**Kick-off: CNC hot wire foam cutter**

We sell workshop machines from a catalogue to schools, sign makers and model shops. They cut letters and shapes from EPS and XPS sheet by hand, and want a two-axis CNC hot wire foam cutter that they can put on a bench and run from a PC. Plan for 100 a year.

**What it must do**
- Cutting field 1210 x 610 mm, in foam from 20 to 150 mm thick. A full block loads the machine with 42 N.
- Outlines true within 1 mm.
- Cross the full length in 20 s or less when not cutting.
- Wire at up to 500 °C. Pupils break wires, so a new one must come from a plain reel and go in with hand tools, without taking anything else apart.

**Where it stands**
- On a bench 1700 mm long and 700 mm deep, with 1700 mm of free height above it. Everything that moves stays inside that space.
- Two people carry it: 40 kg at most.
- Indoors, among foam crumbs.

**Supply and safety**
- 110 to 220 V mains through a detachable IEC cord, 40 W at most; G-code over USB.
- Any bare live part that a hand can reach must be at extra-low voltage.
- One stop control ends heat and motion. Nothing restarts by itself when power returns.
- With the power off, nothing may come down faster than 50 mm/s.

**Cost**
Factory cost 900 US dollars. There is no money for tooling at this volume.

**Shop and suppliers**
We are a general metalworking firm with machining, sheet metal, welding, tube work, woodwork, printing and coating. Foundries, moulders, extruders, spring makers, electronics assemblers and motion-component dealers supply us.

The designer's answer:

## What the foam asks for

The wire's drag is small, under 1 N as an estimate. The real loads are the machine's own weight and the 42 N block. The hard limits are the bench and the cost.

Coordinates: x along the bench, y back from the table's front edge, z up from the bench.

## Standing the sheet on edge

| Choice | Option | Sized at the brief's limits | Result |
|---|---|---|---|
| Sheet | Flat | An axis of 620 mm travel takes an 814 mm beam here; the bench is 700 deep | Loses |
| | On edge, long side up | A frame that clears 1210 of foam and rises by 1210 passes 2400 mm | Loses |
| | On edge, long side along the bench | 617 deep, 1521 high at full lift | Chosen |
| Wire carrier | A driven tower at each end of the wire | Four motors, and two sides to keep in step | Loses on cost |
| | One bow on one mast | Two motors, three rails | Chosen |
| X drive | 8 mm screw, 8 mm lead, 1300 long | 60.5 mm/s needs 454 rpm; it whirls at about 450 | Loses |
| | Toothed belt | 40 mm a turn, 91 rpm | Chosen |
| X guides | Two blocks on each rail | Two more blocks, and at least 61 mm more rail and beam | Loses on cost |
| | One block on each of two rails | Rails 240 mm apart take the tilt | Chosen |

The mast runs on two beams behind the table. The bow slides on the mast's front face and reaches over the foam.

## Frame and table

Two 3 mm side plates stand 1388 mm apart outside. Two beams and a table bearer, all 60 x 30 x 2 tube, join them.

The 15 mm table would sag about 12 mm between its ends under 42 N and its own 47 N (5WL³/384EI, E = 3000 MPa). On the bearer that load causes 0.3 mm.

Four clamps push the foam back against stops. Their thumb screws have two rows of holes, 84 mm apart. With the stops set 17 mm back they take 190 mm foam.

## Keeping a 0.2 mm wire straight

The wire is 215 mm long and grows 1.5 mm from cold to 500 °C (14.5e-6 x 215 x 480). Fixed at both ends, it would hang slack. A bronze leaf in the front leg has 0.7 N/mm, so the pull falls only from 5.1 to 4.1 N. Drag still bows the wire: 1 N spread over 150 mm of foam would make its middle trail by up to 35 N mm / 4.1 N = 8.5 mm.

The other end is clamped under one screw on a brass post. Both fixings are open from below, so the caps stay on when a wire is changed.

The bow is 19 x 1.5 tube. At 5.1 N each leg bends 0.7 mm below the crossbar (FL³/3EI, L = 637). The tips close by about 1.4 mm, but along the wire, so the cut doesn't shift.

## Force on each axis

Each motor drives its 20-tooth pulley directly. At the 1.2 A set, 0.21 N m over a 6.37 mm pitch radius gives 33 N. A step of 1/16 moves 0.0125 mm.

| | X, mast | Y, bow |
|---|---|---|
| Moving mass | about 8 kg | about 1.6 kg |
| Weight | none | 16 N |
| Acceleration, 1 m/s² | 8 N | 2 N |
| Wipers, allowed | 10 N | 5 N |
| Foam | 1 N | 1 N |
| Needed / available | 19 / 33 N | 24 / 33 N |
| Block load from overhang | 6 N m / 240 mm = 25 N | 2 N m / 39 mm = 51 N |

The blocks are rated at 11.4 kN, so stiffness matters and strength doesn't. At mid-span, 25 N bends a beam 0.13 mm if its ends turn freely and 0.03 mm if the welds hold them rigid. The two beams bend opposite ways, and the wire's middle lies 250 mm ahead, so it dips between 0.07 and 0.3 mm. The wire's front end, 355 mm ahead, dips up to 0.4 mm. With the beams 120 mm apart, twice the force over half the spacing would make that 1.5 mm, more than the whole outline is allowed. The wider spacing costs taller side plates and a longer X carriage. The bolted rails will reduce the dip.

## When the power goes

A brake motor costs more, and a counterweight adds 1.6 kg to the mast. Instead, a relay shorts the Y motor's coils whenever the drivers are off. The bow should sink at about 30 mm/s onto a rubber bumper, where the wire still lies 3 mm above the clamp jaws.

The switch on the control box cuts motors and heat together. The box's top is level with the upper beam's, about 510 mm above the bench, so that the beam doesn't hide the switch. Below 10 V the controller is held in reset, and afterwards it stays locked until homed.

## Materials and processes for 100 a year

Moulds and dies made for one piece are ruled out, so the pieces come from sheet, tube, bar and printers.

| Pieces | Material | Process | What it asks of the shape |
|---|---|---|---|
| Side plates | S235, 3 mm | Laser, drill, weld, powder | Notches that locate the beams |
| Beams, bearer, mast | S235 tube | Saw, drill (all but the bearer), powder | One section for all |
| Rail strips, leg strip | S235 flat, 12 x 4 | Saw, drill, tap | Straight, one width |
| X carriage | S235 flat, 60 x 15 | Saw, mill | All holes from the front |
| Motor and idler plates | S235, 3 mm | Laser, powder | Flat |
| Clamp slides | S235, 3 mm | Laser, bend | One bend |
| Table | MDF | Rout, drill, paint | Insert holes from below |
| Bow, crossbar | S235 tube | Bend; saw and cope; weld | One 70 mm bend radius |
| Bow carriage, clamp stops | PETG | Print | A flat face to print on |
| Wire caps | Flame-retardant polycarbonate | Print | Floor down, socket up |
| Belt posts, wire post | Brass C360 | Turn | Round, parted from bar |
| Idler spacers | Aluminium 6061-T6 | Turn | Likewise |
| Wire spring | Phosphor bronze | Laser, bend | Bends across the grain |
| Control box, lid | DC01, 1 mm | Laser, bend, powder | Folded from one blank each |
| Controller | FR4 | Board assembly | Flat, four holes |

## Bought parts

Size 15 profile rails with wiped ball blocks, NEMA 17 steppers, GT2 belts and pulleys, microswitches, bumpers, a 12 V 60 W supply, inlet, switch and fan. The controller switches the wire on and off from that supply, at 12 V / 7.5 ohm = 1.6 A, so the only bare live parts within reach are at 12 V.

## Cables that follow the axes

The mast's 6 mm cable is clipped behind the lower beam, then rolls in a free loop behind the table to a plug at the mast's foot. Two heater cores climb inside the mast and loop across to the bow's rear leg. One runs down that leg, the other inside the bow to the front tip. Mains stays at the top of the control box and the controller at the bottom, with the supply's earthed case between them.

## Assembly and service

1. Weld the tapped strips into the beams, then weld and coat the frame.
2. Fit and wire the control box, then fit the table and clamps.
3. Fit the X rails, blocks, drive, carriage and belt.
4. Build the mast with its bow on the bench, bolt it to the carriage from behind, and fit its belt.
5. Plug in the mast and home both axes.

Slotted motor plates tension the belts. Four bolts and one plug release the mast.

## Check against the brief

The model below doesn't yet have the bow's balance spring that I ask for here. The spring must be in it before it is released.

| Target | Verdict |
|---|---|
| Field 1210 x 610 | Met: travel 1214 x 620 |
| Foam 20 to 150 mm | Clamps and bow take up to 190; whether a tall 20 mm sheet, held only at its foot, stands still is to be tested |
| 42 N block | Met: 0.4 mm sag, with the weight of table and bearer |
| Outline within 1 mm | To be tested, and missed at 1 N of drag; beam bending alone takes up to 0.4 mm of it, which leaves the wire 0.6 mm to trail, or 0.07 N, less the mast's give. The cutting feed must be set low enough for that |
| Full length in 20 s | Met: 1210 / 83 mm/s = 15 s |
| Wire at 500 °C | To be tested, at about 62 % duty |
| Wire change | Met only with the bow raised and on a prop, which has yet to be drawn, as a hex key has only 17 mm under the screw at the bottom: one clamping screw, plain wire |
| Bench 1700 x 700, height 1700 | Met: 1498 x 617 with clamps fully out, 1521 high |
| 40 kg | Met: under 37 kg |
| Foam crumbs | Not shown: the blocks have wipers, but the belts run open and the control box's fan and vents lack a filter. One must be worked out, and the whole machine tried among crumbs |
| 110 to 220 V, 40 W | Voltage met; power to be tested: 12 V x 2.6 A = 31 W, about 37 W at the plug |
| IEC cord, G-code over USB | Met |
| Extra-low voltage on bare parts | Met: 12 V |
| Stop, no restart | Missed: heat and drives are cut and a restart needs homing, both to be tested, but the bow still sinks to its bumper. A constant-force spring on the mast must carry the bow's 16 N, so that friction holds it where it stops; this adds a bought part. Its strip, its drum and a place for them clear of rail and belt have to be worked out, and it has to be tested over the whole lift and for fatigue, since every letter winds it to and fro |
| Descent below 50 mm/s | To be tested: about 30 |
| 900 dollars | Not costed, which must be done before release. Served by one bow, single blocks, open-loop motors, no brake and no tooling |

Weak spots, all still open:
- The wire's lowest line is 19 mm above the table. A full 610 cut needs a sheet at least 630 high; the crossbar clears 661. The buyer must be asked whether such sheets are at hand.
- One short block on each rail gives the mast little stiffness against turning about its own length. Its give at the wire must be measured and counted in the 1 mm.
- Lost steps go unnoticed until the next homing. Both drives must be run at full load to see that none are lost.
- The bow sinks after every alarm.
- The hot wire runs 2.6 mm below plastic caps, whose temperature must be measured. They are printed in flame-retardant polycarbonate, which softens near 140 °C where ABS does near 100, and costs more.

design.py (build123d, millimetres) builds the pieces and their assembly, and ends with product, the parts list, where each made piece names the folder of its shop programs. Its other words: bodies: what moves as one, the first standing still; joins: how the copies of a body hold; joints: a tree, each at 0 in the pose drawn; after: joints that move first; holds_by: the pair that keeps a setting, or hand, or load; stops: copies that meet at the end of a range; couples: gears, screws, belts and cables; followers: pushed along until they touch; cables: drawn only; order: each copy with the way it comes from, and how far; show: about six seconds of the product at work; comes_out: pulls right out; in_place: wound, tied or threaded where it sits; carries: the load of its use; yearly: how many are made in a year; spec: the ratings, loads, sizes and flows of such a product; drives: what moves each axis; tools: tool points with their payload. Part 1 of 3:

FILE: design.py
"""Two-axis CNC hot wire foam cutter, 1210 x 610 mm cut, with a single bow."""
import math

from build123d import *


LOW = (Align.CENTER, Align.CENTER, Align.MIN)
HIGH = (Align.CENTER, Align.CENTER, Align.MAX)
PITCH = {2: 0.4, 3: 0.5, 4: 0.7, 5: 0.8, 6: 1}  # ISO metric coarse
CLEAR = {3: 3.4, 4: 4.5, 5: 5.5, 6: 6.6}
WASHER = {3: (3.2, 7, 0.5), 4: (4.3, 9, 0.8)}  # ISO 7089
LEAD_IN = 0.4
PLATE_BREAK = 0.5  # on both faces of the side plates, by which the machine is carried
SHEET_BREAK, TUBE_BREAK = 0.2, 0.3  # brushed by hand on box, lid and the mast's ends, which are too thin or too long to tumble

# Frame: two side plates and three tubes, MIG welded
PLATE_T = 3
FRAME_HALF, FRAME_DEPTH, FRAME_H = 694, 525, 510
FOOT_H, FRONT_FOOT, REAR_FOOT = 20, 78, 131
NECK_Y, HEAD_Y, HEAD_Z = 442, 395, 184  # the upright is narrow below and wide at the beams
GRIP_AT, GRIP_L, GRIP_W = (470, 398), 150, 40
CORD_HOLE_AT, CORD_HOLE_D, CORD_TIE_AT = (488, 39), 40, (483, 77)
TUBE_W, TUBE_D, TUBE_R = 60, 30, 4
TUBE_WALL = 2
WELD_PLAY = 0.4
BEAM_L, BEAM_Y, LOWER_Z, RAIL_GAP = 1400, 380, 240, 240
BEARER_L, BEARER_Y = 1392, 149
PLUG_HEAD, PLUG_DEEP = 5, 11

# Table and its four foam clamps
TABLE_PLAY, TABLE_LEAD_IN = 1, 1  # at each end; the welding jig holds the plates' spacing within 1
TABLE_L, TABLE_W, TABLE_T, TABLE_Z = 2 * (FRAME_HALF - PLATE_T - TABLE_PLAY), 310, 15, 102
TABLE_SCREW_Y, TABLE_SCREW, TABLE_PILOT = (52, 260), (4, 30), (2.8, 30)
CLAMP_X = (-520, -210, 180, 520)
CLAMP_W, CLAMP_T, CLAMP_R, CLAMP_L, JAW_H, JAW_Y = 30, 3, 3, 128, 16, 200
KNOB_Y, KNOB_ROWS, KNOB_D, KNOB_H, KNOB_L = 101, 84, 25, 9, 16
KNOB_HOLES = [(x, y) for y in (KNOB_Y, KNOB_Y - KNOB_ROWS) for x in CLAMP_X]  # the front row is for thick foam
CLAMP_CLOSE, CLAMP_OPEN = 12, 80  # the two rows overlap: the jaw's gap is 5 to 96 in one and 88 to 180 in the other
CLAMP_SLOT_Y, CLAMP_SLOT_L = KNOB_Y - JAW_Y + (CLAMP_OPEN - CLAMP_CLOSE) / 2, CLAMP_OPEN + CLAMP_CLOSE + 5.2
INSERT_D, INSERT_L, INSERT_LEAD, INSERT_FLANGE, INSERT_KEY, INSERT_PILOT = 10, 9, 3, (12, 1), (5, 3.5), (7.5, 11)
SPIKE_X, SPIKE_Z, SPIKE_L = 9, 11, 5  # two screws through each jaw are the pins that grip the foam
STOP_Y, STOP_L, STOP_H, STOP_SCREWS, STOP_SCREW, STOP_PILOT = 229, 26, 14, [(-8, -8), (8, -8)], (3, 25), (2, 11.5)
STOP_SHIFT = 17  # a second pair of pilots under each stop sets it back for foam 190 thick
STOP_HOLES = [(x + dx, STOP_Y + dy + back) for back in (0, STOP_SHIFT) for x in CLAMP_X for dx, dy in STOP_SCREWS]

# Both axes are laid out on their tube's front face: u along the rail from its middle, v across, w outward.
RAIL_W, RAIL_H, RAIL_PITCH, RAIL_SINK = 15, 15, 60, 5.3  # HG15 profile rail
X_RAIL_L, Y_RAIL_L = 1300, 700
# A tapped strip lies in the tube behind each rail. With the tube face down it is guided by its tail, drawn up by two screws and plug welded.
STRIP_W, STRIP_T, STRIP_INSET, PLUG_WELD_D = 12, 4, PLUG_DEEP + 1, 6
BLOCK_L, BLOCK_STEEL, BLOCK_W, BLOCK_H, BLOCK_GAP, BLOCK_P, BLOCK_THREAD = 61.4, 39.4, 34, 28, 4.3, 26, 5  # HGH15 block
X_TRAVEL, X_HOME, MAST_X = 1214, -607, -319  # a cut of 1210, and 2 at each end to stay off switch and bumper
Y_TRAVEL, Y_HOME, BOW_U = 620, -314, -311  # a cut of 610, and 10 to run out of the foam
X_MOTOR_U, X_IDLER_U, Y_MOTOR_U, Y_IDLER_U = -742, 704, -440, 408
Y_RAIL_Z, MAST_FOOT, MAST_TOP = 594, -410, 404
BELT_V, BELT_W, BELT_WIDE, BELT_PITCH, TEETH = 42, 17, 10, 2, 20  # GT2
BELT_BACK, BELT_LAND, BELT_TOOTH = 0.38, 0.26, 0.7
PITCH_R = TEETH * BELT_PITCH / (2 * math.pi)
DEG_PER_MM = 360 / (TEETH * BELT_PITCH)
FLANGE_D, WHEEL_L, HUB_D, HUB_L, IDLER_CORE_L = 18, 13, 16, 7, 14
MOTOR_S, MOTOR_L, MOTOR_FRONT, MOTOR_REAR, MOTOR_P, MOTOR_PILOT, SHAFT_D, SHAFT_L = 42.3, 40, 8, 9, 31, 22, 5, 24  # NEMA 17
MOTOR_WINDOW = 35
MOTOR_PLATE = [(81, -30, 3), (81, 30, 3), (50, 35, 30), (33, 76, 4), (-34, 76, 4), (-34, 10, 6), (28, -30, 6)]  # u, v, radius
IDLER_PLATE = [(-52, -30, 2), (2, -30, 15), (18, -14, 15), (18, 59, 12), (-12, 59, 14), (-24, 36, 25), (-52, 30, 2)]
PLATE_SCREW_V = 15
X_SLOT, X_SCREW_U, Y_SLOT, Y_SCREW_U = (42, 64), 62, (52, 58), 55  # the slots tension the belts
IDLER_SCREWS = [(-20, -PLATE_SCREW_V), (-20, PLATE_SCREW_V), (-42, 0)]
TIE_U, TIE_V, TIE_P, TIE_HOLE = 24, 12, 15, 4
SPACER_D, SPACER_NOSE, SPACER_BORE, SPACER_MOUTH, SPACER_L = 10, (7, 1), 5.2, 5.6, BELT_W - IDLER_CORE_L / 2 - PLATE_T
POST_U, POST_V, POST_D, POST_L, POST_FLANGE, POST_THREAD = 16, 39.7, 6, 17.5, (9, 1), 10
POST_FOOT = (14, 3)  # spreads the belt's tilting pull over the carriage
CRIMP_FROM, CRIMP_L = 23, 27
BUMPER_D, BUMPER_H, BUMPER_SEAT, BUMPER_V = 14, 12, 6, 15
BUMPER_OFF = (BLOCK_L + BUMPER_D) / 2
X_BUMPERS = [(X_HOME - BUMPER_OFF, BUMPER_V), (X_HOME + X_TRAVEL + BUMPER_OFF, BUMPER_V)]
Y_BUMPERS = [(Y_HOME - BUMPER_OFF, BUMPER_V), (Y_HOME + Y_TRAVEL + BUMPER_OFF, -BUMPER_V)]
# The home switch lies beside the block's way. The block's flank wipes its lever, trips it 2 before the bumper, and can run on past it.
SWITCH_OFF, SWITCH_V, SWITCH_TILT, SWITCH_LIFT = BLOCK_L / 2 - 6, -25.6, 3, 3
LEVER_TRAVEL, LEVER_PRESSED = 10.5, (0, 7)
CLIP_X, CLIP_V = (-540, -320, -100), -8  # clips of the mast's cable, behind the lower beam
GROMMET_U, GROMMET_W, GROMMET_HOLE, GROMMET_BORE, GROMMET_LIP = 172, -13, 8, 5, 1.8
FLUSH_NUTS = {4: (6, 9, 11, 5), 5: (7, 10, 12, 6)}  # countersunk rivet nuts by thread: hole, head, length as set, thread's length

# X carriage: steel flat between the two blocks and the mast
CARRIAGE_T, CARRIAGE_FOOT, CARRIAGE_TOP, CARRIAGE_SLANT = 15, -28, 272, 30
CARRIAGE_DROP = CARRIAGE_T * math.tan(math.radians(CARRIAGE_SLANT))
CARRIAGE_SINK, CARRIAGE_BORE, NUT_SEAT_D = 7.5, 8, 13.5
MAST_BOLTS = [(x, v) for v in (68, 156) for x in (-16, 16)]
MAST_Y = BEAM_Y - BLOCK_H - CARRIAGE_T - TUBE_D

# Bow, its carriage and its tips
BOW_D, BOW_H, BOW_R, BOW_SPAN, BOW_SPLAY, CROSSBAR_Z = 19, 755, 70, 240, 2, 637
BOW_Y, BOW_Z, BOW_TIE_Z, CORE_D = 250, 139, 348, 2
BOW_WALL, BOW_HOLE_Z, BOW_HOLE_D = 1.5, 322, 6
VENT_D = 3  # lets the crossbar breathe while it is welded
SADDLE_W, SADDLE_BASE, SADDLE_L, SADDLE_WING = 38, 8, 52, 48
SADDLE_AXIS = MAST_Y - BLOCK_H - BOW_Y
COLLAR_H, COLLAR_T, COLLAR_R = 17, 14, 7
COLLARS = [(s * BLOCK_P / 2, 0) for s in (-1, 1)]
COLLAR_PLAY, COLLAR_WELL, COLLAR_WINDOW, BRIDGE_STEP = 0.4, 8.6, (15, 7), 0.4
# A bolt through the leg in each collar fixes the wire's height and squareness. At 1 N m their tapped strip presses the plastic with 7 MPa.
LEG_BOLT_HOLE, LEG_STRIP_L = 4.1, 44
LEG_BOLT_FLOAT = 0.8  # the upper collar's hole is a slot, so much longer along the leg: it takes up the scatter of the bolts' pitch
SADDLE_SLEEVE, SADDLE_WASHER = (4.3, 6, 5), (4.3, 8, 0.5)  # bore, outside, length: the carriage's screws tighten on steel
LEAD_Y, LEAD_TURN, LEAD_WAY = (BOW_D + CORE_D) / 2, math.radians(35), 3  # one heater core runs down the back of the rear leg, beside the bolts
LEAD_AT = (-LEAD_Y * math.sin(LEAD_TURN), LEAD_Y * math.cos(LEAD_TURN))
CAP_W, CAP_R, CAP_FLOOR, CAP_SOCKET = 28, 7, 12, 15
CAP_PLAY, CAP_SCREW_Z, CAP_INSERT = 0.5, 5, (3, 4, 4)

# The wire runs straight and in the open, from a screw post under the rear cap to the toe of a leaf spring under the front one.
WIRE_D = 0.2
WIRE_WRAP = (3 + WIRE_D) / 2  # radius of its half turn round the post's M3 screw
TERMINAL_AT, TERMINAL_D, TERMINAL_L, TERMINAL_FLANGE, TERMINAL_GRIP = (-WIRE_WRAP, -9), 5, 7, (8, 2.2), 0.08
LEAF_W, LEAF_T, LEAF_R, LEAF_L, LEAF_Y = 7, 0.8, 1.6, 52, 1
LEAF_ROOT, LEAF_SCREW, LEAF_KINK = 12, 6, 6
LEAF_FREE = 8  # degrees further than it sits: 0.7 N/mm, so 5.1 N on the cold wire and 4.1 N on the hot one, which is 1.5 longer
LEAF_TOE, LEAF_EYE_Y, LEAF_EYE_D = 16, 13.5, 2
LEAF_WAY, LEAF_PLAY = (-2, 4), 0.6  # the walls of its way stop the leaf at 3.3 and 7 N
SOLDER_TAG_HOLE, SOLDER_TAG_RING, SOLDER_TAG_T, SOLDER_TAG_REACH, SOLDER_TAG_WIDE, SOLDER_TAG_EYE = 3.2, 5.5, 0.3, 10.5, 3, 1.4
WIRE_DROP = CAP_FLOOR + TERMINAL_FLANGE[1] + SOLDER_TAG_T + WIRE_D / 2

# Control box on the left upright; its x points backward, its y up, its z to the right.
# The mains has the top to itself; the supply's earthed case stands between it and the controller at the bottom.
BOX_AT, BOX_W, BOX_H, BOX_D, BOX_T, BOX_R, LID_FLANGE = (470, 407), 104, 202, 55, 1, 1, 12
BOX_OFF, BOX_STUDS = 3, [(-42, -74), (42, -36), (42, 30), (17, 92), (-42, 88)]  # the last is the frame's earth
BOX_VENT_D = 5.5
BOX_VENTS = [(x, first + 13 * k) for x, first in ((-17, 7), (-3, 14), (11, 7)) for k in range(5)]
LID_VENTS = [(x, first + 13 * k) for x, first in ((-40, 24), (-30, 30), (-20, 24)) for k in range(3)]
REAR_VENTS = [(-78 + 13 * k, z) for z in (18, 31) for k in range(3)]  # y, z: they draw the fan's air over the drivers
LID_SCREW_Y, LID_SCREW_Z, TAPPING_PILOT = (-88, 30), 48.5, 2.3
LID_PLAY = 0.3  # between each flange and the box's wall: room for their coats and the bends' scatter
FAN_AT, GUARD_WIRE, ROCKER_AT = (18, 0), 1.6, (-5, 24)
FAN_LEAD_AT, LID_EARTH_AT = (18, -42), (-34, 88)
INLET_AT, SUPPLY_AT, SUPPLY_LIFT, EARTH_AT, MAINS_TIE_AT = (74, 25), (-9, 2.5), 5, (-26, 64), (8.3, 54, 27.5)
SMALL_BUSH, LARGE_BUSH = (8, 7.3, 1.6, 11, 4.8, 12), (11.1, 10, 1.6, 14.1, 6, 15)  # hole, its flats, thickest panel, head, its height, length
BUSH_Z, BUSHES = 43, [(12, SMALL_BUSH), (-38, SMALL_BUSH), (-24, SMALL_BUSH), (-10, LARGE_BUSH)]  # USB, X switch, X motor, mast
ROUND_LEAD_D, FLAT_LEAD_D, MAST_CABLE_D = 3.8, 2.4, 6
BOARD_AT, BOARD_W, BOARD_H, BOARD_T, BOARD_R = (0, -73), 98, 50, 1.6, 2
BOARD_HOLE_D, BOARD_HOLES = 3.2, [(x, y) for x in (-45, 25) for y in (-21, 21)]
STANDOFF_D, STANDOFF_L, LUG_T, FLANGE_NUT_H = 4.2, 12, 0.8, 4.6
STANDOFFS = [(BOARD_AT[0] + x, BOARD_AT[1] + y) for x, y in BOARD_HOLES]
SOCKETS = {"supply": (-42, 9), "x home": (BUSHES[1][0], -8), "x motor": (BUSHES[2][0], -8), "mast": (BUSHES[3][0], 20.5),
           "fan": (-31, -18), "usb": (39, 23)}  # on the board

# Power supply and connectors
SUPPLY_L, SUPPLY_W, SUPPLY_H, SUPPLY_STEP, SUPPLY_STRIP, SUPPLY_PITCH = 99, 82, 30, 17, 17, 9.5
SUPPLY_HOLES = [(x, y) for x in (-37, 37) for y in (-31, 31)]
SUPPLY_SCREW_IN = 2  # a screw that enters its base further can touch live parts
MAST_SOCKET, MAST_PLUG, MAST_PLUG_IN, MAST_BOOT, MOTOR_PLUG, PLUG_GRIP = (12, 8, 16), (10, 6, 14), 7, 8, (14, 4.5, 8), 0.04
PUSH_ON, PUSH_ON_BARREL = (7.5, 4, 11), 8

# Home switch
SUB_MICROSWITCH_L = 19.8  # case length
SUB_MICROSWITCH_H = 10.2  # case height
SUB_MICROSWITCH_T = 6.4  # case thickness
SUB_MICROSWITCH_BELOW = 2.9  # mounting holes above the case's foot
SUB_MICROSWITCH_PITCH = 9.5  # between the mounting holes
SUB_MICROSWITCH_HOLE = 2.35  # mounting hole
SUB_MICROSWITCH_PX = -2.5  # plunger from the middle, along x
SUB_MICROSWITCH_PD = 2  # plunger diameter
SUB_MICROSWITCH_TX = [-8, 0.8, 8]  # terminals along x
SUB_MICROSWITCH_TERM_W = 3.2  # terminal width
SUB_MICROSWITCH_TERM_L = 6.4  # terminal length
SUB_MICROSWITCH_TERM_T = 0.5  # terminal thickness
SUB_MICROSWITCH_EYE = 1.6  # hole in the terminal, 0 for none
SUB_MICROSWITCH_HX = -8.6  # lever's hinge along x
SUB_MICROSWITCH_HY = 7.6  # lever's hinge above the mounting holes
SUB_MICROSWITCH_REACH = 16  # lever's length from its hinge
SUB_MICROSWITCH_LIFT = 12.5  # lever's slope at rest
SUB_MICROSWITCH_WIDE = 3.6  # lever width

# Mains and stop switch
ROUND_ROCKER_SWITCH_HOLE = 20  # hole in the panel
ROUND_ROCKER_SWITCH_KEY = (2.3, 0.9)  # width and depth of the hole's notch, which keeps the switch from turning
ROUND_ROCKER_SWITCH_BEZEL = 23  # bezel's diameter
ROUND_ROCKER_SWITCH_LIP = 2  # bezel's height above the panel
ROUND_ROCKER_SWITCH_PANEL_MIN = 0.8  # thinnest panel
ROUND_ROCKER_SWITCH_PANEL_MAX = 2.5  # thickest panel
ROUND_ROCKER_SWITCH_DEPTH = 14  # body behind the panel's front, without terminals
ROUND_ROCKER_SWITCH_BALL = 16.6  # rocker's diameter
ROUND_ROCKER_SWITCH_TIP = 10  # rocker's tilt to either side
ROUND_ROCKER_SWITCH_TABS = [(0, -3.5), (0, 3.5)]  # terminals' places
ROUND_ROCKER_SWITCH_TAB = 4.8  # terminals' width
ROUND_ROCKER_SWITCH_TAB_T = 0.8  # terminals' thickness
ROUND_ROCKER_SWITCH_TAB_L = 8  # terminals' length

# Mains inlet
IEC_INLET_W = 50  # overall width
IEC_INLET_H = 36  # overall height
IEC_INLET_CORE = 31  # width of the flange without its screw lugs
IEC_INLET_T = 3  # flange thickness
IEC_INLET_CUT_W = 27.5  # cut-out width
IEC_INLET_CUT_H = 32  # cut-out height
IEC_INLET_CUT_R = 2  # largest corner radius of the cut-out
IEC_INLET_SCREWS = [-20, 20]  # screws from the middle, along x
IEC_INLET_SCREW = 3.4  # screw hole, countersunk for M3
IEC_INLET_SINK = 6.72  # countersink, for ISO 10642
IEC_INLET_INLET_Y = 5  # middle of the inlet above the middle of the cut-out
IEC_INLET_PINS = [(-7, IEC_INLET_INLET_Y - 2), (7, IEC_INLET_INLET_Y - 2), (0, IEC_INLET_INLET_Y + 2)]  # live, neutral, earth
IEC_INLET_FUSE_Y = [-10.2]  # middle of the fuse drawer; none without a fuse
IEC_INLET_BEHIND = 24  # depth of the body behind the panel's outside
IEC_INLET_TAB = 4.8  # tab width, 0.8 thick
IEC_INLET_TAB_L = 8  # tab length

# Fan
FAN_S = 50  # side of the square frame
FAN_T = 10  # depth of the frame
FAN_P = 40  # pitch of the four screw holes
FAN_HOLE = 4.3  # screw hole
FAN_FL = 5  # thickness of each of the two flanges
FAN_BORE = 47.2  # air duct's inner diameter
FAN_HUB = 25  # rotor hub's diameter
FAN_BLADES = 7  # blades
FAN_ARMS = 3  # struts that hold the motor
FAN_ARM = 2  # depth of the struts
FAN_WIRE = 1.2  # lead's outer diameter

# Rivet nut
RIVET_NUT_D = 6  # thread
RIVET_NUT_BODY = 8.9  # body diameter
RIVET_NUT_HEAD = 13  # head diameter
RIVET_NUT_HT = 1.5  # head thickness
RIVET_NUT_L = 15.5  # whole length before setting
RIVET_NUT_TL = 6.5  # threaded length, at the far end
RIVET_NUT_NECK = 7.2  # bore of the thin-walled neck
RIVET_NUT_HOLE = 9  # hole in the tube

# Cable clip
P_CLIP_NYLON_D = 6  # diameter of the cable or bundle that it holds
P_CLIP_NYLON_W = 10  # width of the band
P_CLIP_NYLON_T = 1.2  # thickness of the band
P_CLIP_NYLON_BEND = 1  # inner radius of the upper leg's bend
P_CLIP_NYLON_HOLE = 4.4  # screw hole
P_CLIP_NYLON_HX = 11  # from the cable's axis to the screw
P_CLIP_NYLON_END = 16  # from the cable's axis to the legs' end

X_FACE = Plane((0, BEAM_Y, LOWER_Z), (1, 0, 0), (0, -1, 0)).location
UPPER_FACE = X_FACE * Pos(0, RAIL_GAP)
Y_FACE = Plane((MAST_X, MAST_Y, Y_RAIL_Z), (0, 0, 1), (0, -1, 0)).location  # its v points left, so its belt lies at -v
BOX = Plane.YZ.offset(PLATE_T + BOX_OFF - FRAME_HALF).location * Pos(*BOX_AT)
BOW = Pos(MAST_X, BOW_Y, BOW_Z)
FLIP = Rot(180, 0, 0)


def square(pitch, at=(0, 0)):
    return [(at[0] + i * pitch / 2, at[1] + j * pitch / 2) for i in (-1, 1) for j in (-1, 1)]


def rail_holes(length):
    count = length // RAIL_PITCH + 1
    return [((k - (count - 1) / 2) * RAIL_PITCH, 0) for k in range(count)]


def plug_welds(length):
    """Under the rail, midway between its screws: at both ends and in the middle."""
    return [(s * (rail_holes(length)[-1][0] - RAIL_PITCH / 2), 0) for s in (-1, 0, 1)]


def switch_place(home):
    """Its hinge points at the coming block."""
    return Pos(home - SWITCH_OFF, SWITCH_V, SWITCH_LIFT + SUB_MICROSWITCH_T) * Rot(0, 180, SWITCH_TILT)


def switch_holes(home):
    return [tuple((switch_place(home) * Pos(s * SUB_MICROSWITCH_PITCH / 2, 0)).position)[:2] for s in (-1, 1)]


def drive_nuts(screw_u, idler_u, bumpers):
    """Flush rivet nuts in the front face of a tube that carries a drive, by thread."""
    return {4: bumpers + [(idler_u + u, v) for u, v in IDLER_SCREWS], 5: [(screw_u, s * PLATE_SCREW_V) for s in (-1, 1)]}


def outline(corners):
    """A polygon through (x, y, corner radius)."""
    with BuildSketch() as sketch:
        with BuildLine():
            Polyline(*[c[:2] for c in corners], close=True)
        make_face()
        for x, y, r in corners:
            if r:
                fillet(sketch.vertices().sort_by_distance((x, y, 0))[0], r)
    return sketch.sketch


# ---------------------------------------------------------------- frame and table

TABLE_SCREWS = [(y, TABLE_Z - TABLE_T / 2) for y in TABLE_SCREW_Y]
BEARER_Z = TABLE_Z - TABLE_T - TUBE_D / 2
X_NUTS = drive_nuts(X_MOTOR_U + X_SCREW_U, X_IDLER_U, X_BUMPERS)
Y_NUTS = drive_nuts(Y_MOTOR_U + Y_SCREW_U, Y_IDLER_U, Y_BUMPERS)
CLIP_HOLES = [(x, CLIP_V) for x in CLIP_X]
MAST_NUTS = [(LOWER_Z + v - Y_RAIL_Z, -x) for x, v in MAST_BOLTS]
CARRIAGE_SCREWS = square(BLOCK_P) + square(BLOCK_P, (0, RAIL_GAP))
POSTS = [(s * POST_U, POST_V) for s in (-1, 1)]


def side_plate_blank(left):
    back, low, high = BEAM_Y + TUBE_D, LOWER_Z - TUBE_W / 2, LOWER_Z + TUBE_W / 2 + WELD_PLAY
    rear = FRAME_DEPTH - REAR_FOOT
    with BuildSketch() as blank:
        add(outline([(0, 0, 3), (FRONT_FOOT, 0, 3), (FRONT_FOOT, FOOT_H, 6), (rear, FOOT_H, 6), (rear, 0, 3), (FRAME_DEPTH, 0, 3),
                     (FRAME_DEPTH, FRAME_H, 3 if left else 10), (back, FRAME_H, 0), (back, low + RAIL_GAP, 2), (HEAD_Y, low + RAIL_GAP, 0),
                     (HEAD_Y, high, 0), (back, high, 2), (back, low, 2), (HEAD_Y, low, 0), (HEAD_Y, HEAD_Z, 10), (NECK_Y, HEAD_Z, 10),
                     (NECK_Y, TABLE_Z, 22), (0, TABLE_Z, 10)]))
        with Locations(GRIP_AT):
            SlotOverall(GRIP_L, GRIP_W, rotation=90, mode=Mode.SUBTRACT)
        with Locations((BEARER_Y, BEARER_Z + WELD_PLAY / 2)):
            RectangleRounded(TUBE_W + WELD_PLAY, TUBE_D + WELD_PLAY, TUBE_R, mode=Mode.SUBTRACT)
        if left:
            with Locations(CORD_HOLE_AT):
                Circle(CORD_HOLE_D / 2, mode=Mode.SUBTRACT)
            with Locations(CORD_TIE_AT), GridLocations(TIE_P, 0, 2, 1):
                Circle(TIE_HOLE / 2, mode=Mode.SUBTRACT)
    return blank.sketch


def side_plate(left):
    with BuildPart() as plate:
        extrude(side_plate_blank(left), PLATE_T, dir=(0, 0, 1))
        chamfer(plate.faces().filter_by(Axis.Z).edges(), PLATE_BREAK)
    return plate.part


def make_left_side_plate():
    with BuildPart() as plate:
        add(side_plate(True))
        with Locations(*[Pos(*at) * FLIP for at in TABLE_SCREWS]):
            CounterSinkHole(CLEAR[4] / 2, TABLE_SCREW[0], counter_sink_angle=90)
    return plate.part


def make_right_side_plate():
    with BuildPart() as plate:
        add(side_plate(False))
        with Locations(*[(*at, PLATE_T) for at in TABLE_SCREWS]):
            CounterSinkHole(CLEAR[4] / 2, TABLE_SCREW[0], counter_sink_angle=90)
    return plate.part


def tube(start, end, holes):
    """60 x 30 tube along x, its front face on z = 0; holes in that face by diameter."""
    with BuildPart() as bar:
        with BuildSketch(Plane.YZ.offset(start)), Locations((0, -TUBE_D / 2)):
            RectangleRounded(TUBE_W, TUBE_D, TUBE_R)
            RectangleRounded(TUBE_W - 2 * TUBE_WALL, TUBE_D - 2 * TUBE_WALL, TUBE_R - TUBE_WALL, mode=Mode.SUBTRACT)
        extrude(amount=end - start)
        for d, places in holes.items():
            with Locations(*places):
                Hole(d / 2, 2 * TUBE_WALL)
    return bar.part


def drive_tube(start, end, rail, nuts, home):
    """With the holes of a rail, a drive and a home switch."""
    with BuildPart() as bar:
        add(tube(start, end, {CLEAR[4]: rail_holes(rail), PLUG_WELD_D: plug_welds(rail), 2: switch_holes(home)}))
        for thread, (hole, head, *_) in FLUSH_NUTS.items():
            with Locations(*nuts[thread]):
                CounterSinkHole(hole / 2, head / 2, 2 * TUBE_WALL, counter_sink_angle=90)
    return bar.part


def make_table_bearer():
    return tube(-BEARER_L / 2, BEARER_L / 2, {})


def make_upper_beam():
    return tube(-BEAM_L / 2, BEAM_L / 2, {CLEAR[4]: rail_holes(X_RAIL_L), PLUG_WELD_D: plug_welds(X_RAIL_L)})


def make_lower_beam():
    hole, head, *_ = FLUSH_NUTS[4]
    with BuildPart() as beam:
        add(drive_tube(-BEAM_L / 2, BEAM_L / 2, X_RAIL_L, X_NUTS, X_HOME))
        with Locations(*[Pos(*at, -TUBE_D) * FLIP for at in CLIP_HOLES]):
            CounterSinkHole(hole / 2, head / 2, 2 * TUBE_WALL, counter_sink_angle=90)
    return beam.part


def make_mast():
    with BuildPart() as mast:
        add(drive_tube(MAST_FOOT, MAST_TOP, Y_RAIL_L, Y_NUTS, Y_HOME))
        chamfer(mast.faces().filter_by(Axis.X).edges(), TUBE_BREAK)
        with Locations(*[(*at, -TUBE_D) for at in MAST_NUTS]):
            Hole(RIVET_NUT_HOLE / 2, 2 * TUBE_WALL)
        with Locations(Pos(GROMMET_U, TUBE_W / 2, GROMMET_W) * Rot(-90, 0, 0)):
            Hole(GROMMET_HOLE / 2, 2 * TUBE_WALL)
    return mast.part


X_STRIP = (STRIP_INSET - BEAM_L / 2, X_RAIL_L / 2, rail_holes(X_RAIL_L))
Y_STRIP = (STRIP_INSET + MAST_FOOT, Y_RAIL_L / 2, rail_holes(Y_RAIL_L))
LEG_STRIP = (-LEG_STRIP_L / 2, LEG_STRIP_L / 2, COLLARS)


def tapped_strip(start, end, holes):
    with BuildPart() as strip:
        with Locations(((start + end) / 2, 0)):
            Box(end - start, STRIP_W, STRIP_T, align=HIGH)
        with Locations(*holes):
            Hole(4 / 2)
    return strip.part


def make_x_rail_strip():
    return tapped_strip(*X_STRIP)


def make_y_rail_strip():
    return tapped_strip(*Y_STRIP)


def make_table():
    with BuildPart() as table:
        Box(TABLE_L, TABLE_W, TABLE_T, align=(Align.CENTER, Align.MIN, Align.MAX))
        chamfer(table.edges().filter_by(Axis.Y).group_by(Axis.Z)[0], TABLE_LEAD_IN)
        with Locations(*[Pos(*at, -TABLE_T) * FLIP for at in KNOB_HOLES]):
            CounterBoreHole(CLEAR[5] / 2, INSERT_PILOT[0] / 2, INSERT_PILOT[1])
        with Locations(*STOP_HOLES):
            Hole(STOP_PILOT[0] / 2, STOP_PILOT[1])
        with Locations(*[Pos(s * TABLE_L / 2, y, -TABLE_T / 2) * Rot(0, s * 90, 0) for s in (-1, 1) for y in TABLE_SCREW_Y]):
            Hole(TABLE_PILOT[0] / 2, TABLE_PILOT[1])
    return table.part


def make_clamp_slide():
    """A slotted strip with its jaw bent up at y = 0."""
    with BuildPart() as slide:
        with BuildSketch(Plane.YZ):
            add(outline([(-CLAMP_L, 0, 0), (0, 0, CLAMP_R + CLAMP_T), (0, JAW_H, 0), (-CLAMP_T, JAW_H, 0),
                         (-CLAMP_T, CLAMP_T, CLAMP_R), (-CLAMP_L, CLAMP_T, 0)]))
        extrude(amount=CLAMP_W / 2, both=True)
        fillet(slide.edges().filter_by(Axis.Y).group_by(Axis.Z)[-1] + slide.edges().filter_by(Axis.Z).group_by(Axis.Y)[0], CLAMP_R)
        with BuildSketch(), Locations((0, CLAMP_SLOT_Y)):
            SlotOverall(CLAMP_SLOT_L, CLEAR[5], rotation=90)
        extrude(amount=CLAMP_T, mode=Mode.SUBTRACT)
        with Locations(*[Pos(s * SPIKE_X, 0, SPIKE_Z) * Rot(-90, 0, 0) for s in (-1, 1)]):
            Hole(3 / 2, CLAMP_T)
    return slide.part


def make_clamp_stop():
    with BuildPart() as stop:
        Box(CLAMP_W, STOP_L, STOP_H, align=LOW)
        fillet(stop.edges().filter_by(Axis.Z), 2)
        with Locations(*[(*at, STOP_H) for at in STOP_SCREWS]):
            CounterSinkHole(CLEAR[3] / 2, STOP_SCREW[0], counter_sink_angle=90)
    return stop.part


# ---------------------------------------------------------------- drives

def motor_plate_blank(side, slot):
    """side: where the belt lies, +v or -v. The motor's holes are NEMA 17."""
    with BuildSketch() as blank:
        add(outline([(u, side * v, r) for u, v, r in MOTOR_PLATE[::side]]))
        with Locations((0, side * BELT_V)):
            Circle(MOTOR_WINDOW / 2, mode=Mode.SUBTRACT)
            with Locations(*square(MOTOR_P)):
                Circle(CLEAR[3] / 2, mode=Mode.SUBTRACT)
        with Locations((sum(slot) / 2, 0)), GridLocations(0, 2 * PLATE_SCREW_V, 1, 2):
            SlotCenterToCenter(slot[1] - slot[0], CLEAR[5], mode=Mode.SUBTRACT)
        with Locations((TIE_U, side * TIE_V)), GridLocations(0, TIE_P, 1, 2):
            Circle(TIE_HOLE / 2, mode=Mode.SUBTRACT)
    return blank.sketch


def make_x_motor_plate():
    with BuildPart() as plate:
        extrude(motor_plate_blank(1, X_SLOT), PLATE_T, dir=(0, 0, 1))
    return plate.part


def make_y_motor_plate():
    with BuildPart() as plate:
        extrude(motor_plate_blank(-1, Y_SLOT), PLATE_T, dir=(0, 0, 1))
    return plate.part


def make_idler_plate():
    with BuildPart() as plate:
        extrude(outline(IDLER_PLATE), PLATE_T, dir=(0, 0, 1))
        with Locations(*IDLER_SCREWS):
            Hole(CLEAR[4] / 2)
        with Locations((0, BELT_V)):
            Hole(CLEAR[5] / 2)
    return plate.part


def make_idler_spacer():
    """Its nose bears on the idler's standing core only."""
    with BuildPart() as spacer:
        Cylinder(SPACER_D / 2, SPACER_L - SPACER_NOSE[1], align=LOW)
        Cylinder(SPACER_NOSE[0] / 2, SPACER_L, align=LOW)
        with Locations((0, 0, SPACER_L)):
            CounterSinkHole(SPACER_BORE / 2, SPACER_MOUTH / 2, counter_sink_angle=90)
    return spacer.part


def make_belt_post():
    """Seats on the carriage at z = 0; the flange keeps the belt's loop on."""
    with BuildPart() as post:
        Cylinder(POST_D / 2, POST_L, align=HIGH)
        Cylinder(POST_FOOT[0] / 2, POST_FOOT[1], align=HIGH)
        chamfer(post.edges().group_by(Axis.Z)[-1], LEAD_IN)
        with Locations((0, 0, -POST_L)):
            Cylinder(POST_FLANGE[0] / 2, POST_FLANGE[1], align=LOW)
        Hole((3 - PITCH[3]) / 2)
        CounterSinkHole(3 / 2, CLEAR[3] / 2, POST_THREAD, counter_sink_angle=90)
    return post.part


def make_x_carriage():
    """Seats on both HGH15 blocks at z = 0; the heads of the mast's rivet nuts locate in its front."""
    with BuildPart() as carriage:
        with BuildSketch(Plane.YZ):
            Polygon((CARRIAGE_FOOT, 0), (CARRIAGE_TOP - CARRIAGE_DROP, 0), (CARRIAGE_TOP, CARRIAGE_T), (CARRIAGE_FOOT, CARRIAGE_T), align=None)
        extrude(amount=TUBE_W / 2, both=True)
        with Locations((0, 0, CARRIAGE_T)):
            with Locations(*CARRIAGE_SCREWS):
                CounterBoreHole(CLEAR[4] / 2, CARRIAGE_BORE / 2, CARRIAGE_SINK)
            with Locations(*POSTS):
                CounterBoreHole(CLEAR[3] / 2, CARRIAGE_BORE / 2, CARRIAGE_SINK)
            with Locations(*MAST_BOLTS):
                CounterBoreHole(CLEAR[6] / 2, NUT_SEAT_D / 2, RIVET_NUT_HT)
        chamfer(carriage.edges(Select.LAST).group_by(Axis.Z)[-1], LEAD_IN)
    return carriage.part


# ---------------------------------------------------------------- bow

SPLAY = math.radians(BOW_SPLAY)
FRONT_LEG = Pos(0, -BOW_SPAN, 0) * Rot(-BOW_SPLAY, 0, 0)  # from the rear leg's tip
BOW_HOLE = Pos(0, BOW_D / 2, BOW_HOLE_Z) * Rot(-90, 0, 0)
CROWN_SPAN = BOW_SPAN - BOW_H * math.tan(SPLAY)
CROSSBAR_SPAN = BOW_SPAN - CROSSBAR_Z * math.tan(SPLAY)
COPE_BACK = 4  # the crossbar ends so far short of each leg's axis, which leaves its ears blunt
LEG_BOLT_Z = [Y_RAIL_Z + BOW_U + u - BOW_Z for u, _ in COLLARS]
TERMINAL = Pos(*TERMINAL_AT, -CAP_FLOOR)
TOE_WEB = LEAF_TOE - LEAF_EYE_Y - LEAF_EYE_D / 2  # the wire's loop goes round it
LOOP_Y = LEAF_TOE - TOE_WEB / 2
TOE_Z = (LOOP_Y * math.sin(SPLAY) - WIRE_DROP) / math.cos(SPLAY)  # so that the wire is level
LEAF_KNEE = Pos(0, LEAF_Y, TOE_Z + LEAF_L) * Rot(LEAF_KINK, 0, 0)  # the leaf's root runs along its z
LEAF_SEAT = LEAF_KNEE * Pos(0, -LEAF_T / 2, LEAF_SCREW) * Rot(-90, 0, -90)  # z along the root's screw, x up the root


def make_bow_carriage():
    """Screwed to the HGH15 block. The rear leg passes through two collars and is bolted into their beds; the wing takes the belt posts."""
    crown, bore = SADDLE_AXIS + COLLAR_T, BOW_D + COLLAR_PLAY
    with BuildPart() as carriage:
        with BuildSketch(), Locations((0, (SADDLE_W / 2 - SADDLE_WING) / 2)):
            RectangleRounded(SADDLE_L, SADDLE_W / 2 + SADDLE_WING, 4)
        extrude(amount=SADDLE_BASE)
        with Locations(*COLLARS):
            Box(COLLAR_H, SADDLE_W, crown, align=LOW)
        fillet(carriage.edges().filter_by(Axis.X).group_by(Axis.Z)[-1], COLLAR_R)
        with BuildSketch(Plane.YZ), Locations((0, SADDLE_AXIS + COLLAR_PLAY / 2)):
            RegularPolygon(bore / 2, 8, major_radius=False, rotation=22.5)  # the bore's roof prints without support
            Rectangle(bore, bore, align=(Align.CENTER, Align.MAX), mode=Mode.SUBTRACT)
            Circle(bore / 2)
        extrude(amount=SADDLE_L / 2, both=True, mode=Mode.SUBTRACT)
        chamfer(carriage.edges(Select.LAST).filter_by(Plane.YZ), LEAD_IN)
        with BuildSketch(Plane.YZ), Locations((-LEAD_AT[0], SADDLE_AXIS - LEAD_AT[1] + LEAD_WAY / 2)):
            SlotCenterToCenter(LEAD_WAY, LEAD_WAY, rotation=90)  # the heater core's groove
        extrude(amount=SADDLE_L / 2, both=True, mode=Mode.SUBTRACT)
        with Locations((-LEG_STRIP_L / 2, 0, SADDLE_BASE)):  # the tapped strip drops in from above, as far as its holes line up
            Box(SADDLE_L, STRIP_W + COLLAR_PLAY, STRIP_T + COLLAR_PLAY, align=(Align.MIN, Align.CENTER, Align.MAX), mode=Mode.SUBTRACT)
        with Locations((0, 0, crown)):
            with Locations(*square(BLOCK_P)):
                CounterBoreHole(SADDLE_SLEEVE[1] / 2, COLLAR_WELL / 2, crown - SADDLE_SLEEVE[2])
            with Locations(*COLLARS):
                CounterBoreHole(LEG_BOLT_HOLE / 2, COLLAR_WELL / 2, COLLAR_T)
        with BuildSketch(), Locations(COLLARS[1]):
            SlotCenterToCenter(LEG_BOLT_FLOAT, LEG_BOLT_HOLE)
        extrude(amount=SADDLE_AXIS, mode=Mode.SUBTRACT)
        with BuildSketch(Plane.XZ), Locations(*[(u, SADDLE_AXIS) for u, _ in COLLARS]):  # leaves no feather edge between bore and wells
            SlotOverall(*COLLAR_WINDOW, rotation=90)
        extrude(amount=BLOCK_P / 2, both=True, mode=Mode.SUBTRACT)
        for at, length in zip(COLLARS, (CLEAR[4], CLEAR[4] + LEG_BOLT_FLOAT)):
            with Locations((*at, SADDLE_BASE)):  # over the strip each hole starts as a slot, then a rectangle, which the printer can bridge
                Box(length, STRIP_W + COLLAR_PLAY, BRIDGE_STEP, align=LOW, mode=Mode.SUBTRACT)
                Box(length, CLEAR[4], 2 * BRIDGE_STEP, align=LOW, mode=Mode.SUBTRACT)
        with Locations(*[(u, -v) for u, v in POSTS]):
            Hole(CLEAR[3] / 2)
    return carriage.part


def make_leg_strip():
    return tapped_strip(*LEG_STRIP)


def make_bow():
    with BuildPart() as bow:
        with BuildLine(Plane.YZ) as path:
            FilletPolyline((0, 0), (0, BOW_H), (-CROWN_SPAN, BOW_H), (-BOW_SPAN, 0), radius=BOW_R)
        with BuildSketch():
            Circle(BOW_D / 2)
            Circle(BOW_D / 2 - BOW_WALL, mode=Mode.SUBTRACT)
        sweep(path=path.line)
        with Locations(BOW_HOLE):
            Hole(BOW_HOLE_D / 2, 3 * BOW_WALL)
        with Locations(*[Pos(0, 0, z) * Rot(90, 0, 0) for z in LEG_BOLT_Z]):
            Hole(LEG_BOLT_HOLE / 2, BOW_D)
    return bow.part


def make_crossbar():
    """Along x from the rear leg's axis, coped to both legs."""
    with BuildPart() as bar:
        with BuildSketch(Plane.YZ.offset(COPE_BACK)):
            Circle(BOW_D / 2)
            Circle(BOW_D / 2 - BOW_WALL, mode=Mode.SUBTRACT)
        extrude(amount=CROSSBAR_SPAN - 2 * COPE_BACK)
        with Locations(Pos(), Pos(CROSSBAR_SPAN, 0, 0) * Rot(0, -BOW_SPLAY, 0)):
            Cylinder(BOW_D / 2, 2 * BOW_D, rotation=(0, 0, 90), mode=Mode.SUBTRACT)
        with Locations((CROSSBAR_SPAN / 2, 0, -BOW_D / 2)):
            Hole(VENT_D / 2, 3 * BOW_WALL)
    return bar.part


CAP_SCREW = Pos(-CAP_W / 2, 0, CAP_SCREW_Z) * Rot(0, -90, 0)


def cap_body():
    """The leg's end stands on z = 0."""
    with BuildPart() as cap:
        with BuildSketch(Plane.XY.offset(-CAP_FLOOR)):
            RectangleRounded(CAP_W, CAP_W, CAP_R)
        extrude(amount=CAP_FLOOR + CAP_SOCKET)
        Cylinder((BOW_D + CAP_PLAY) / 2, CAP_SOCKET, align=LOW, mode=Mode.SUBTRACT)
        chamfer(cap.edges().group_by(Axis.Z)[-1] + cap.edges().group_by(Axis.Z)[0], 0.5)
        with Locations(CAP_SCREW):
            Hole(CAP_INSERT[1] / 2, CAP_INSERT[2] + 1)  # M3 heat-set insert
    return cap.part


def make_tip_cap():
    """On the rear leg. It insulates the terminal, and leads the heater core down to its tag."""
    eye = Vector(TERMINAL_AT[0], TERMINAL_AT[1] + SOLDER_TAG_REACH)
    with BuildPart() as cap:
        add(cap_body())
        with Locations(TERMINAL):
            Hole((TERMINAL_D - TERMINAL_GRIP) / 2, TERMINAL_L + 1)
        with BuildSketch():
            SlotCenterPoint((eye + LEAD_AT) / 2, LEAD_AT, LEAD_WAY)
        extrude(amount=CAP_SOCKET, both=True, mode=Mode.SUBTRACT)
    return cap.part


def make_spring_cap():
    """On the front leg. Its sleeve reaches up the tube, holds the leaf's root and keeps the leaf off the steel."""
    front, back = LEAF_WAY
    low, high = ((LEAF_SEAT * Pos(x, 0)).position for x in (0.5 - LEAF_SCREW, LEAF_ROOT - LEAF_SCREW))
    with BuildPart() as cap:
        add(cap_body())
        Cylinder((BOW_D - CAP_PLAY) / 2 - BOW_WALL, high.Z, align=LOW)
        chamfer(cap.edges().group_by(Axis.Z)[-1], 1)
        with BuildSketch(Plane.YZ):  # the leaf's way, open at the top for the screwdriver
            Polygon((front, -CAP_FLOOR), (back, -CAP_FLOOR), (back, low.Z), (BOW_D / 2, low.Z), (BOW_D / 2, high.Z),
                    (high.Y, high.Z), (low.Y, low.Z), (front, low.Z - 5), align=None)
        extrude(amount=(LEAF_W + LEAF_PLAY) / 2, both=True, mode=Mode.SUBTRACT)
        with Locations(LEAF_SEAT):
            Hole(CAP_INSERT[1] / 2, BOW_D / 2)  # M3 heat-set insert
    return cap.part


def make_wire_terminal():
    """Its knurled shank is pressed into the cap; the screw clamps wire and tag on its flange."""
    with BuildPart() as terminal:
        Cylinder(TERMINAL_D / 2, TERMINAL_L, align=LOW)
        chamfer(terminal.edges().group_by(Axis.Z)[-1], LEAD_IN)
        Cylinder(TERMINAL_FLANGE[0] / 2, TERMINAL_FLANGE[1], align=HIGH)
        Hole(3 / 2)
    return terminal.part


def make_wire_spring():
    """In the front cap's coordinates. It tensions the wire and carries its current."""
    # The blade is drawn straight, though it bows by 1.4 as it pulls
    toe = (0, LEAF_TOE, TOE_Z)
    with BuildPart() as leaf:
        with BuildLine() as path:
            FilletPolyline(toe, (0, LEAF_Y, TOE_Z), LEAF_KNEE.position, (LEAF_KNEE * Pos(0, 0, LEAF_ROOT)).position, radius=LEAF_R + LEAF_T / 2)
        with BuildSketch(Plane(toe, (1, 0, 0), (0, -1, 0))):
            Rectangle(LEAF_W, LEAF_T)
        sweep(path=path.line)
        fillet(leaf.edges().filter_by(Axis.Z).group_by(Axis.Y)[-1], LEAF_TOE - LEAF_EYE_Y)
        with Locations((0, LEAF_EYE_Y, TOE_Z)):
            Hole(LEAF_EYE_D / 2, LEAF_T)
        with Locations(LEAF_SEAT):
            Hole(CLEAR[3] / 2, 2 * LEAF_T)
    return leaf.part


def make_cutting_wire():
    """Cut from the reel, twisted into the leaf's eye, pulled until the leaf stands mid-way in its slot, and clamped under the post's washer."""
    loop = (FRONT_LEG * Pos(0, LOOP_Y, TOE_Z)).position
    loop_r = (math.hypot(TOE_WEB, LEAF_T) + WIRE_D) / 2
    with BuildPart() as wire:
        with BuildLine(Plane.XY.offset(-WIRE_DROP)) as path:
            Line((0, loop.Y + loop_r), (0, TERMINAL_AT[1]))
            CenterArc(TERMINAL_AT, WIRE_WRAP, 0, 180)
        with BuildSketch(Plane(loop + (0, loop_r, 0), z_dir=(0, 1, 0))):
            Circle(WIRE_D / 2)
        sweep(path=path.line)
        with BuildSketch(Plane.YZ), Locations((loop.Y, loop.Z)):  # the loop's two turns, as one ring
            Circle(loop_r + WIRE_D / 2)
            Circle(loop_r - WIRE_D / 2, mode=Mode.SUBTRACT)
        extrude(amount=WIRE_D, both=True)
    return wire.part


# ---------------------------------------------------------------- control box

ROCKER_PLACE = Pos(ROCKER_AT[0], BOX_H / 2, ROCKER_AT[1]) * Rot(-90, 0, 0)
INLET_PLACE = Pos(BOX_W / 2, *INLET_AT) * Rot(0, 90, -90)
BUSH_PLACES = [Pos(x, -BOX_H / 2, BUSH_Z) * Rot(90, 0, 0) for x, _ in BUSHES]
LID_SCREW_PLACES = [Pos(s * BOX_W / 2, y, LID_SCREW_Z) * Rot(0, s * 90, 0) for s in (-1, 1) for y in LID_SCREW_Y]


def channel(width, height):
    """The section of a U bent from the box's sheet, by its outer sizes."""
    outer, inner = width / 2, width / 2 - BOX_T
    return outline([(-outer, height, 0), (-outer, 0, BOX_R + BOX_T), (outer, 0, BOX_R + BOX_T), (outer, height, 0),
                    (inner, height, 0), (inner, BOX_T, BOX_R), (-inner, BOX_T, BOX_R), (-inner, height, 0)])


def bent_sheet(width, height, length):
    """That U along y, with its cut edges broken."""
    with BuildPart() as sheet:
        with BuildSketch(Plane.XZ):
            add(channel(width, height))
        extrude(amount=length / 2, both=True)
        chamfer(sheet.edges().filter_by(Plane.XZ) + sheet.edges().filter_by(Axis.Y).group_by(Axis.Z)[-1], SHEET_BREAK)
    return sheet.part


def is_vent_rim(edge):
    return edge.geom_type == GeomType.CIRCLE and math.isclose(edge.radius, BOX_VENT_D / 2)


def box_floor_holes():
    """Diameter and places: vents, the frame's studs, supply, standoffs, earth stud."""
    supply = [(SUPPLY_AT[0] - y, SUPPLY_AT[1] + x) for x, y in SUPPLY_HOLES]
    return [(BOX_VENT_D, BOX_VENTS), (CLEAR[5], BOX_STUDS), (CLEAR[3], supply), (STANDOFF_D, STANDOFFS), (4, [EARTH_AT])]


def box_rear_holes():
    """Diameter and places (y, z): vents, the inlet's screws."""
    return [(BOX_VENT_D, REAR_VENTS), (CLEAR[3], [(INLET_AT[0] + y, INLET_AT[1]) for y in IEC_INLET_SCREWS])]


def lid_holes():
    return [(BOX_VENT_D, LID_VENTS), (FAN_BORE, [FAN_AT]), (CLEAR[4], square(FAN_P, FAN_AT)), (GROMMET_HOLE, [FAN_LEAD_AT]), (4, [LID_EARTH_AT])]


def two_flats(d, across):
    with BuildSketch() as sketch:
        Circle(d / 2)
        Rectangle(2 * d, across, mode=Mode.INTERSECT)
    return sketch.sketch


def rocker_outline(play=0):
    """The mains switch's keyed hole, or with play its body."""
    width, depth = ROUND_ROCKER_SWITCH_KEY
    with BuildSketch() as sketch:
        Circle(ROUND_ROCKER_SWITCH_HOLE / 2 - play)
        Rectangle(width - 2 * play, ROUND_ROCKER_SWITCH_HOLE / 2 + depth - play, align=(Align.CENTER, Align.MIN))
    return sketch.sketch


def make_control_box():
    with BuildPart() as box:
        add(bent_sheet(BOX_W, BOX_D - BOX_R, BOX_H - 2 * (BOX_R + BOX_T)))
        add(bent_sheet(BOX_H, BOX_D, BOX_W - 2 * (BOX_R + BOX_T)), rotation=(0, 0, 90))
        for d, places in box_floor_holes():
            with Locations(*places):
                Hole(d / 2, BOX_T)
        for d, places in box_rear_holes():
            with Locations(*[Pos(BOX_W / 2, *at) * Rot(0, 90, 0) for at in places]):
                Hole(d / 2, BOX_T)
        with Locations(*LID_SCREW_PLACES):
            Hole(TAPPING_PILOT / 2, BOX_T)
        extrude(ROCKER_PLACE * rocker_outline(), -BOX_T, mode=Mode.SUBTRACT)
        for place, (_, size) in zip(BUSH_PLACES, BUSHES):
            extrude(place * two_flats(*size[:2]), -BOX_T, mode=Mode.SUBTRACT)
        with BuildSketch(INLET_PLACE):  # IEC 60320 C14 inlet
            RectangleRounded(IEC_INLET_CUT_W, IEC_INLET_CUT_H, IEC_INLET_CUT_R)
        extrude(amount=-BOX_T, mode=Mode.SUBTRACT)
        chamfer(box.edges().filter_by(is_vent_rim), SHEET_BREAK)
    return box.part


def make_box_lid():
    """In the box's coordinates."""
    with BuildPart() as lid:
        with Locations(Pos(0, 0, BOX_D + BOX_T) * FLIP):
            add(bent_sheet(BOX_W + 2 * (LID_PLAY + BOX_T), LID_FLANGE, BOX_H))
        for d, places in lid_holes():
            with Locations(*[(*at, BOX_D) for at in places]):
                Hole(d / 2, BOX_T)
        with Locations(*LID_SCREW_PLACES):
            Hole(CLEAR[3] / 2, LID_PLAY + BOX_T)
        chamfer(lid.edges().filter_by(is_vent_rim), SHEET_BREAK)
    return lid.part


def make_controller_board():
    with BuildPart() as board:
        with BuildSketch():
            RectangleRounded(BOARD_W, BOARD_H, BOARD_R)
        extrude(amount=BOARD_T)
        with Locations(*BOARD_HOLES):
            Hole(BOARD_HOLE_D / 2)
    return board.part

# ---------------------------------------------------------------- bought guides and drive parts

def rail_section(play):
    side, waist = RAIL_W / 2 + play, RAIL_W / 2 - 2 + play
    half = [(side, -play), (side, 6.8), (waist, 8.7), (waist, 10.2), (side, 12), (side, RAIL_H - 0.8 + play), (side - 0.8, RAIL_H + play)]
    with BuildSketch(Plane.YZ) as section:
        Polygon(*half, *[(-y, z) for y, z in half[::-1]], align=None)
    return section.sketch


def make_rail(length):
    with BuildPart() as rail:
        extrude(rail_section(0), length / 2, both=True)
        with Locations(*[(*at, RAIL_H) for at in rail_holes(length)]):
            CounterBoreHole(CLEAR[4] / 2, 7.5 / 2, RAIL_SINK)
    return rail.part


def make_ball_block():
    with BuildPart() as block:
        with Locations((0, 0, BLOCK_GAP)):
            Box(BLOCK_STEEL, BLOCK_W, BLOCK_H - BLOCK_GAP, align=LOW)
            chamfer(block.edges().filter_by(Axis.X).group_by(Axis.Z)[-1], 0.5)
            Box(BLOCK_L, BLOCK_W - 1, BLOCK_H - BLOCK_GAP - 1, align=LOW)  # end caps with their wipers
        with Locations(Pos(BLOCK_L / 2, 0, 22) * Rot(0, 90, 0)):  # grease nipple
            Cylinder(3, 2, align=LOW)
            Cylinder(2, 5, align=LOW)
        extrude(rail_section(0.05), BLOCK_L / 2, both=True, mode=Mode.SUBTRACT)
        with Locations(*[(*at, BLOCK_H) for at in square(BLOCK_P)]):
            Hole(4 / 2, BLOCK_THREAD)
    return block.part


def motor_slice(top, length, corner):
    with BuildPart() as body:
        with Locations((0, 0, top)):
            Box(MOTOR_S, MOTOR_S, length, align=HIGH)
        chamfer(body.edges().filter_by(Axis.Z), corner)
    return body.part


def make_motor_front_cap():
    with BuildPart() as cap:
        add(motor_slice(0, MOTOR_FRONT, 4))
        Cylinder(MOTOR_PILOT / 2, 2, align=LOW)
        with Locations((0, 0, 2)):
            CounterBoreHole(SHAFT_D / 2 + 0.03, 4.5, 1)
        with Locations(*square(MOTOR_P)):
            Hole(3 / 2, 4.5)
    return cap.part


def make_motor_stator():
    with BuildPart() as stator:
        add(motor_slice(-MOTOR_FRONT, MOTOR_L - MOTOR_FRONT - MOTOR_REAR, 6))
        Hole(26 / 2)
    return stator.part


MOTOR_SOCKET = Pos(0, -MOTOR_S / 2, MOTOR_REAR / 2 - MOTOR_L) * Rot(90, 0, 0)


def make_motor_rear_cap():
    with BuildPart() as cap:
        add(motor_slice(MOTOR_REAR - MOTOR_L, MOTOR_REAR, 4))
        Hole(SHAFT_D / 2 + 0.03)
        with Locations(*[(*at, -MOTOR_L) for at in square(MOTOR_P)]):
            Hole(2.8, 1.2)  # the case screws' heads lie in these
        with Locations(MOTOR_SOCKET):  # JST PH socket
            Box(16, 7, 6, align=LOW)
            Box(MOTOR_PLUG[0] - PLUG_GRIP, MOTOR_PLUG[1] - PLUG_GRIP, 6, align=LOW, mode=Mode.SUBTRACT)
    return cap.part


def make_motor_rotor():
    with BuildPart() as rotor:
        with Locations((0, 0, SHAFT_L)):
            Cylinder(SHAFT_D / 2, SHAFT_L + MOTOR_L - 1, align=HIGH)
        chamfer(rotor.edges().group_by(Axis.Z)[-1], 0.3)
        with Locations((0, SHAFT_D / 2, SHAFT_L)):
            Box(SHAFT_D, 1, 20, align=HIGH, mode=Mode.SUBTRACT)  # the flat
        with Locations((0, 0, -MOTOR_FRONT - 0.2)):
            Cylinder(25.6 / 2, MOTOR_L - MOTOR_FRONT - MOTOR_REAR - 0.4, align=HIGH)
    return rotor.part


def toothed_wheel(bore):
    """Twenty GT2 teeth between two flanges, centred on z = 0."""
    with BuildPart() as wheel:
        with BuildSketch():
            Circle(PITCH_R - BELT_LAND)
            with PolarLocations(PITCH_R - BELT_LAND - 0.15, TEETH):
                Circle(0.65, mode=Mode.SUBTRACT)
        extrude(amount=WHEEL_L / 2 - 1, both=True)
        with Locations((0, 0, -WHEEL_L / 2), (0, 0, WHEEL_L / 2 - 1)):
            Cylinder(FLANGE_D / 2, 1, align=LOW)
        Hole(bore / 2)
    return wheel.part


HUB_Z = -(WHEEL_L + HUB_L) / 2


def make_drive_pulley():
    with BuildPart() as pulley:
        add(toothed_wheel(SHAFT_D))
        with Locations((0, 0, HUB_Z)):
            Cylinder(HUB_D / 2, HUB_L)
            Hole(SHAFT_D / 2)
            with Locations(Rot(-90, 0, 0), Rot(0, 90, 0)):
                Cylinder(3 / 2, HUB_D, align=LOW, mode=Mode.SUBTRACT)
    return pulley.part


def make_idler_wheel():
    """What turns of the idler."""
    with BuildPart() as wheel:
        add(toothed_wheel(6.1))
        with Locations((0, 0, -WHEEL_L / 2), (0, 0, WHEEL_L / 2)):
            Hole(7.1 / 2, 2.6)
    return wheel.part


def make_idler_bearings():
    """What stands still of the idler, clamped by its bolt."""
    with BuildPart() as core:
        Cylinder(6 / 2, IDLER_CORE_L)
        with Locations((0, 0, -IDLER_CORE_L / 2), (0, 0, IDLER_CORE_L / 2 - 3)):
            Cylinder(7 / 2, 3, align=LOW)
        Hole(5.05 / 2)
    return core.part


def make_belt(centres):
    """Round the pulley at the origin and the idler on +x."""
    def point(s, depth):
        turn = max(s - centres, 0) / PITCH_R
        r = PITCH_R - BELT_LAND - depth
        return min(s, centres) + r * math.sin(turn), r * math.cos(turn)

    tooth = [(-0.62, 0), (-0.3, BELT_TOOTH), (0.3, BELT_TOOTH), (0.62, 0)]
    half = [point(k * BELT_PITCH + s, depth) for k in range(centres // BELT_PITCH + TEETH // 2) for s, depth in tooth]
    teeth = Wire.make_polygon([(x, y, 0) for x, y in half] + [(centres - x, -y, 0) for x, y in half])
    with BuildSketch() as back, Locations((centres / 2, 0)):
        SlotCenterToCenter(centres, 2 * (PITCH_R + BELT_BACK))
    with BuildPart() as belt:
        extrude(Face(back.wire(), [teeth]), BELT_WIDE, dir=(0, 0, 1), clean=False)
    return belt.part


BELT_T = BELT_BACK + BELT_LAND + BELT_TOOTH
TAIL_V = BELT_V - PITCH_R + BELT_LAND + BELT_TOOTH - POST_V  # from the post to where the tail lies on the run


def make_belt_end():
    """The belt's end, folded round its post and laid back on its own teeth."""
    r, neck, end = POST_D / 2, CRIMP_FROM - 2, CRIMP_FROM + CRIMP_L + 2
    with BuildPart() as loop:
        with BuildSketch():
            with BuildLine():
                for s in (-1, 1):
                    teeth, back = TAIL_V + s * 0.05, TAIL_V + s * BELT_T
                    Polyline((0, s * r), (neck, teeth), (end, teeth), (end, back), (neck, back), (0, s * (r + BELT_T)))
                CenterArc((0, 0), r, 90, 180)
                CenterArc((0, 0), r + BELT_T, 90, 180)
            make_face()
        extrude(amount=BELT_WIDE / 2, both=True)
    return loop.part


def make_belt_crimp():
    with BuildPart() as crimp:
        with BuildSketch(Plane.YZ):
            RectangleRounded(2 * BELT_T + 2, BELT_WIDE + 2, 1)
            Rectangle(2 * BELT_T, BELT_WIDE, mode=Mode.SUBTRACT)
        extrude(amount=CRIMP_L)
    return crimp.part


def make_bumper():
    with BuildPart() as bumper:
        Cylinder(BUMPER_D / 2, BUMPER_H, align=LOW)
        fillet(bumper.edges().group_by(Axis.Z)[-1], 1.5)
        with Locations((0, 0, BUMPER_H)):
            CounterBoreHole(4.2 / 2, 8.4 / 2, BUMPER_H - BUMPER_SEAT)
    return bumper.part
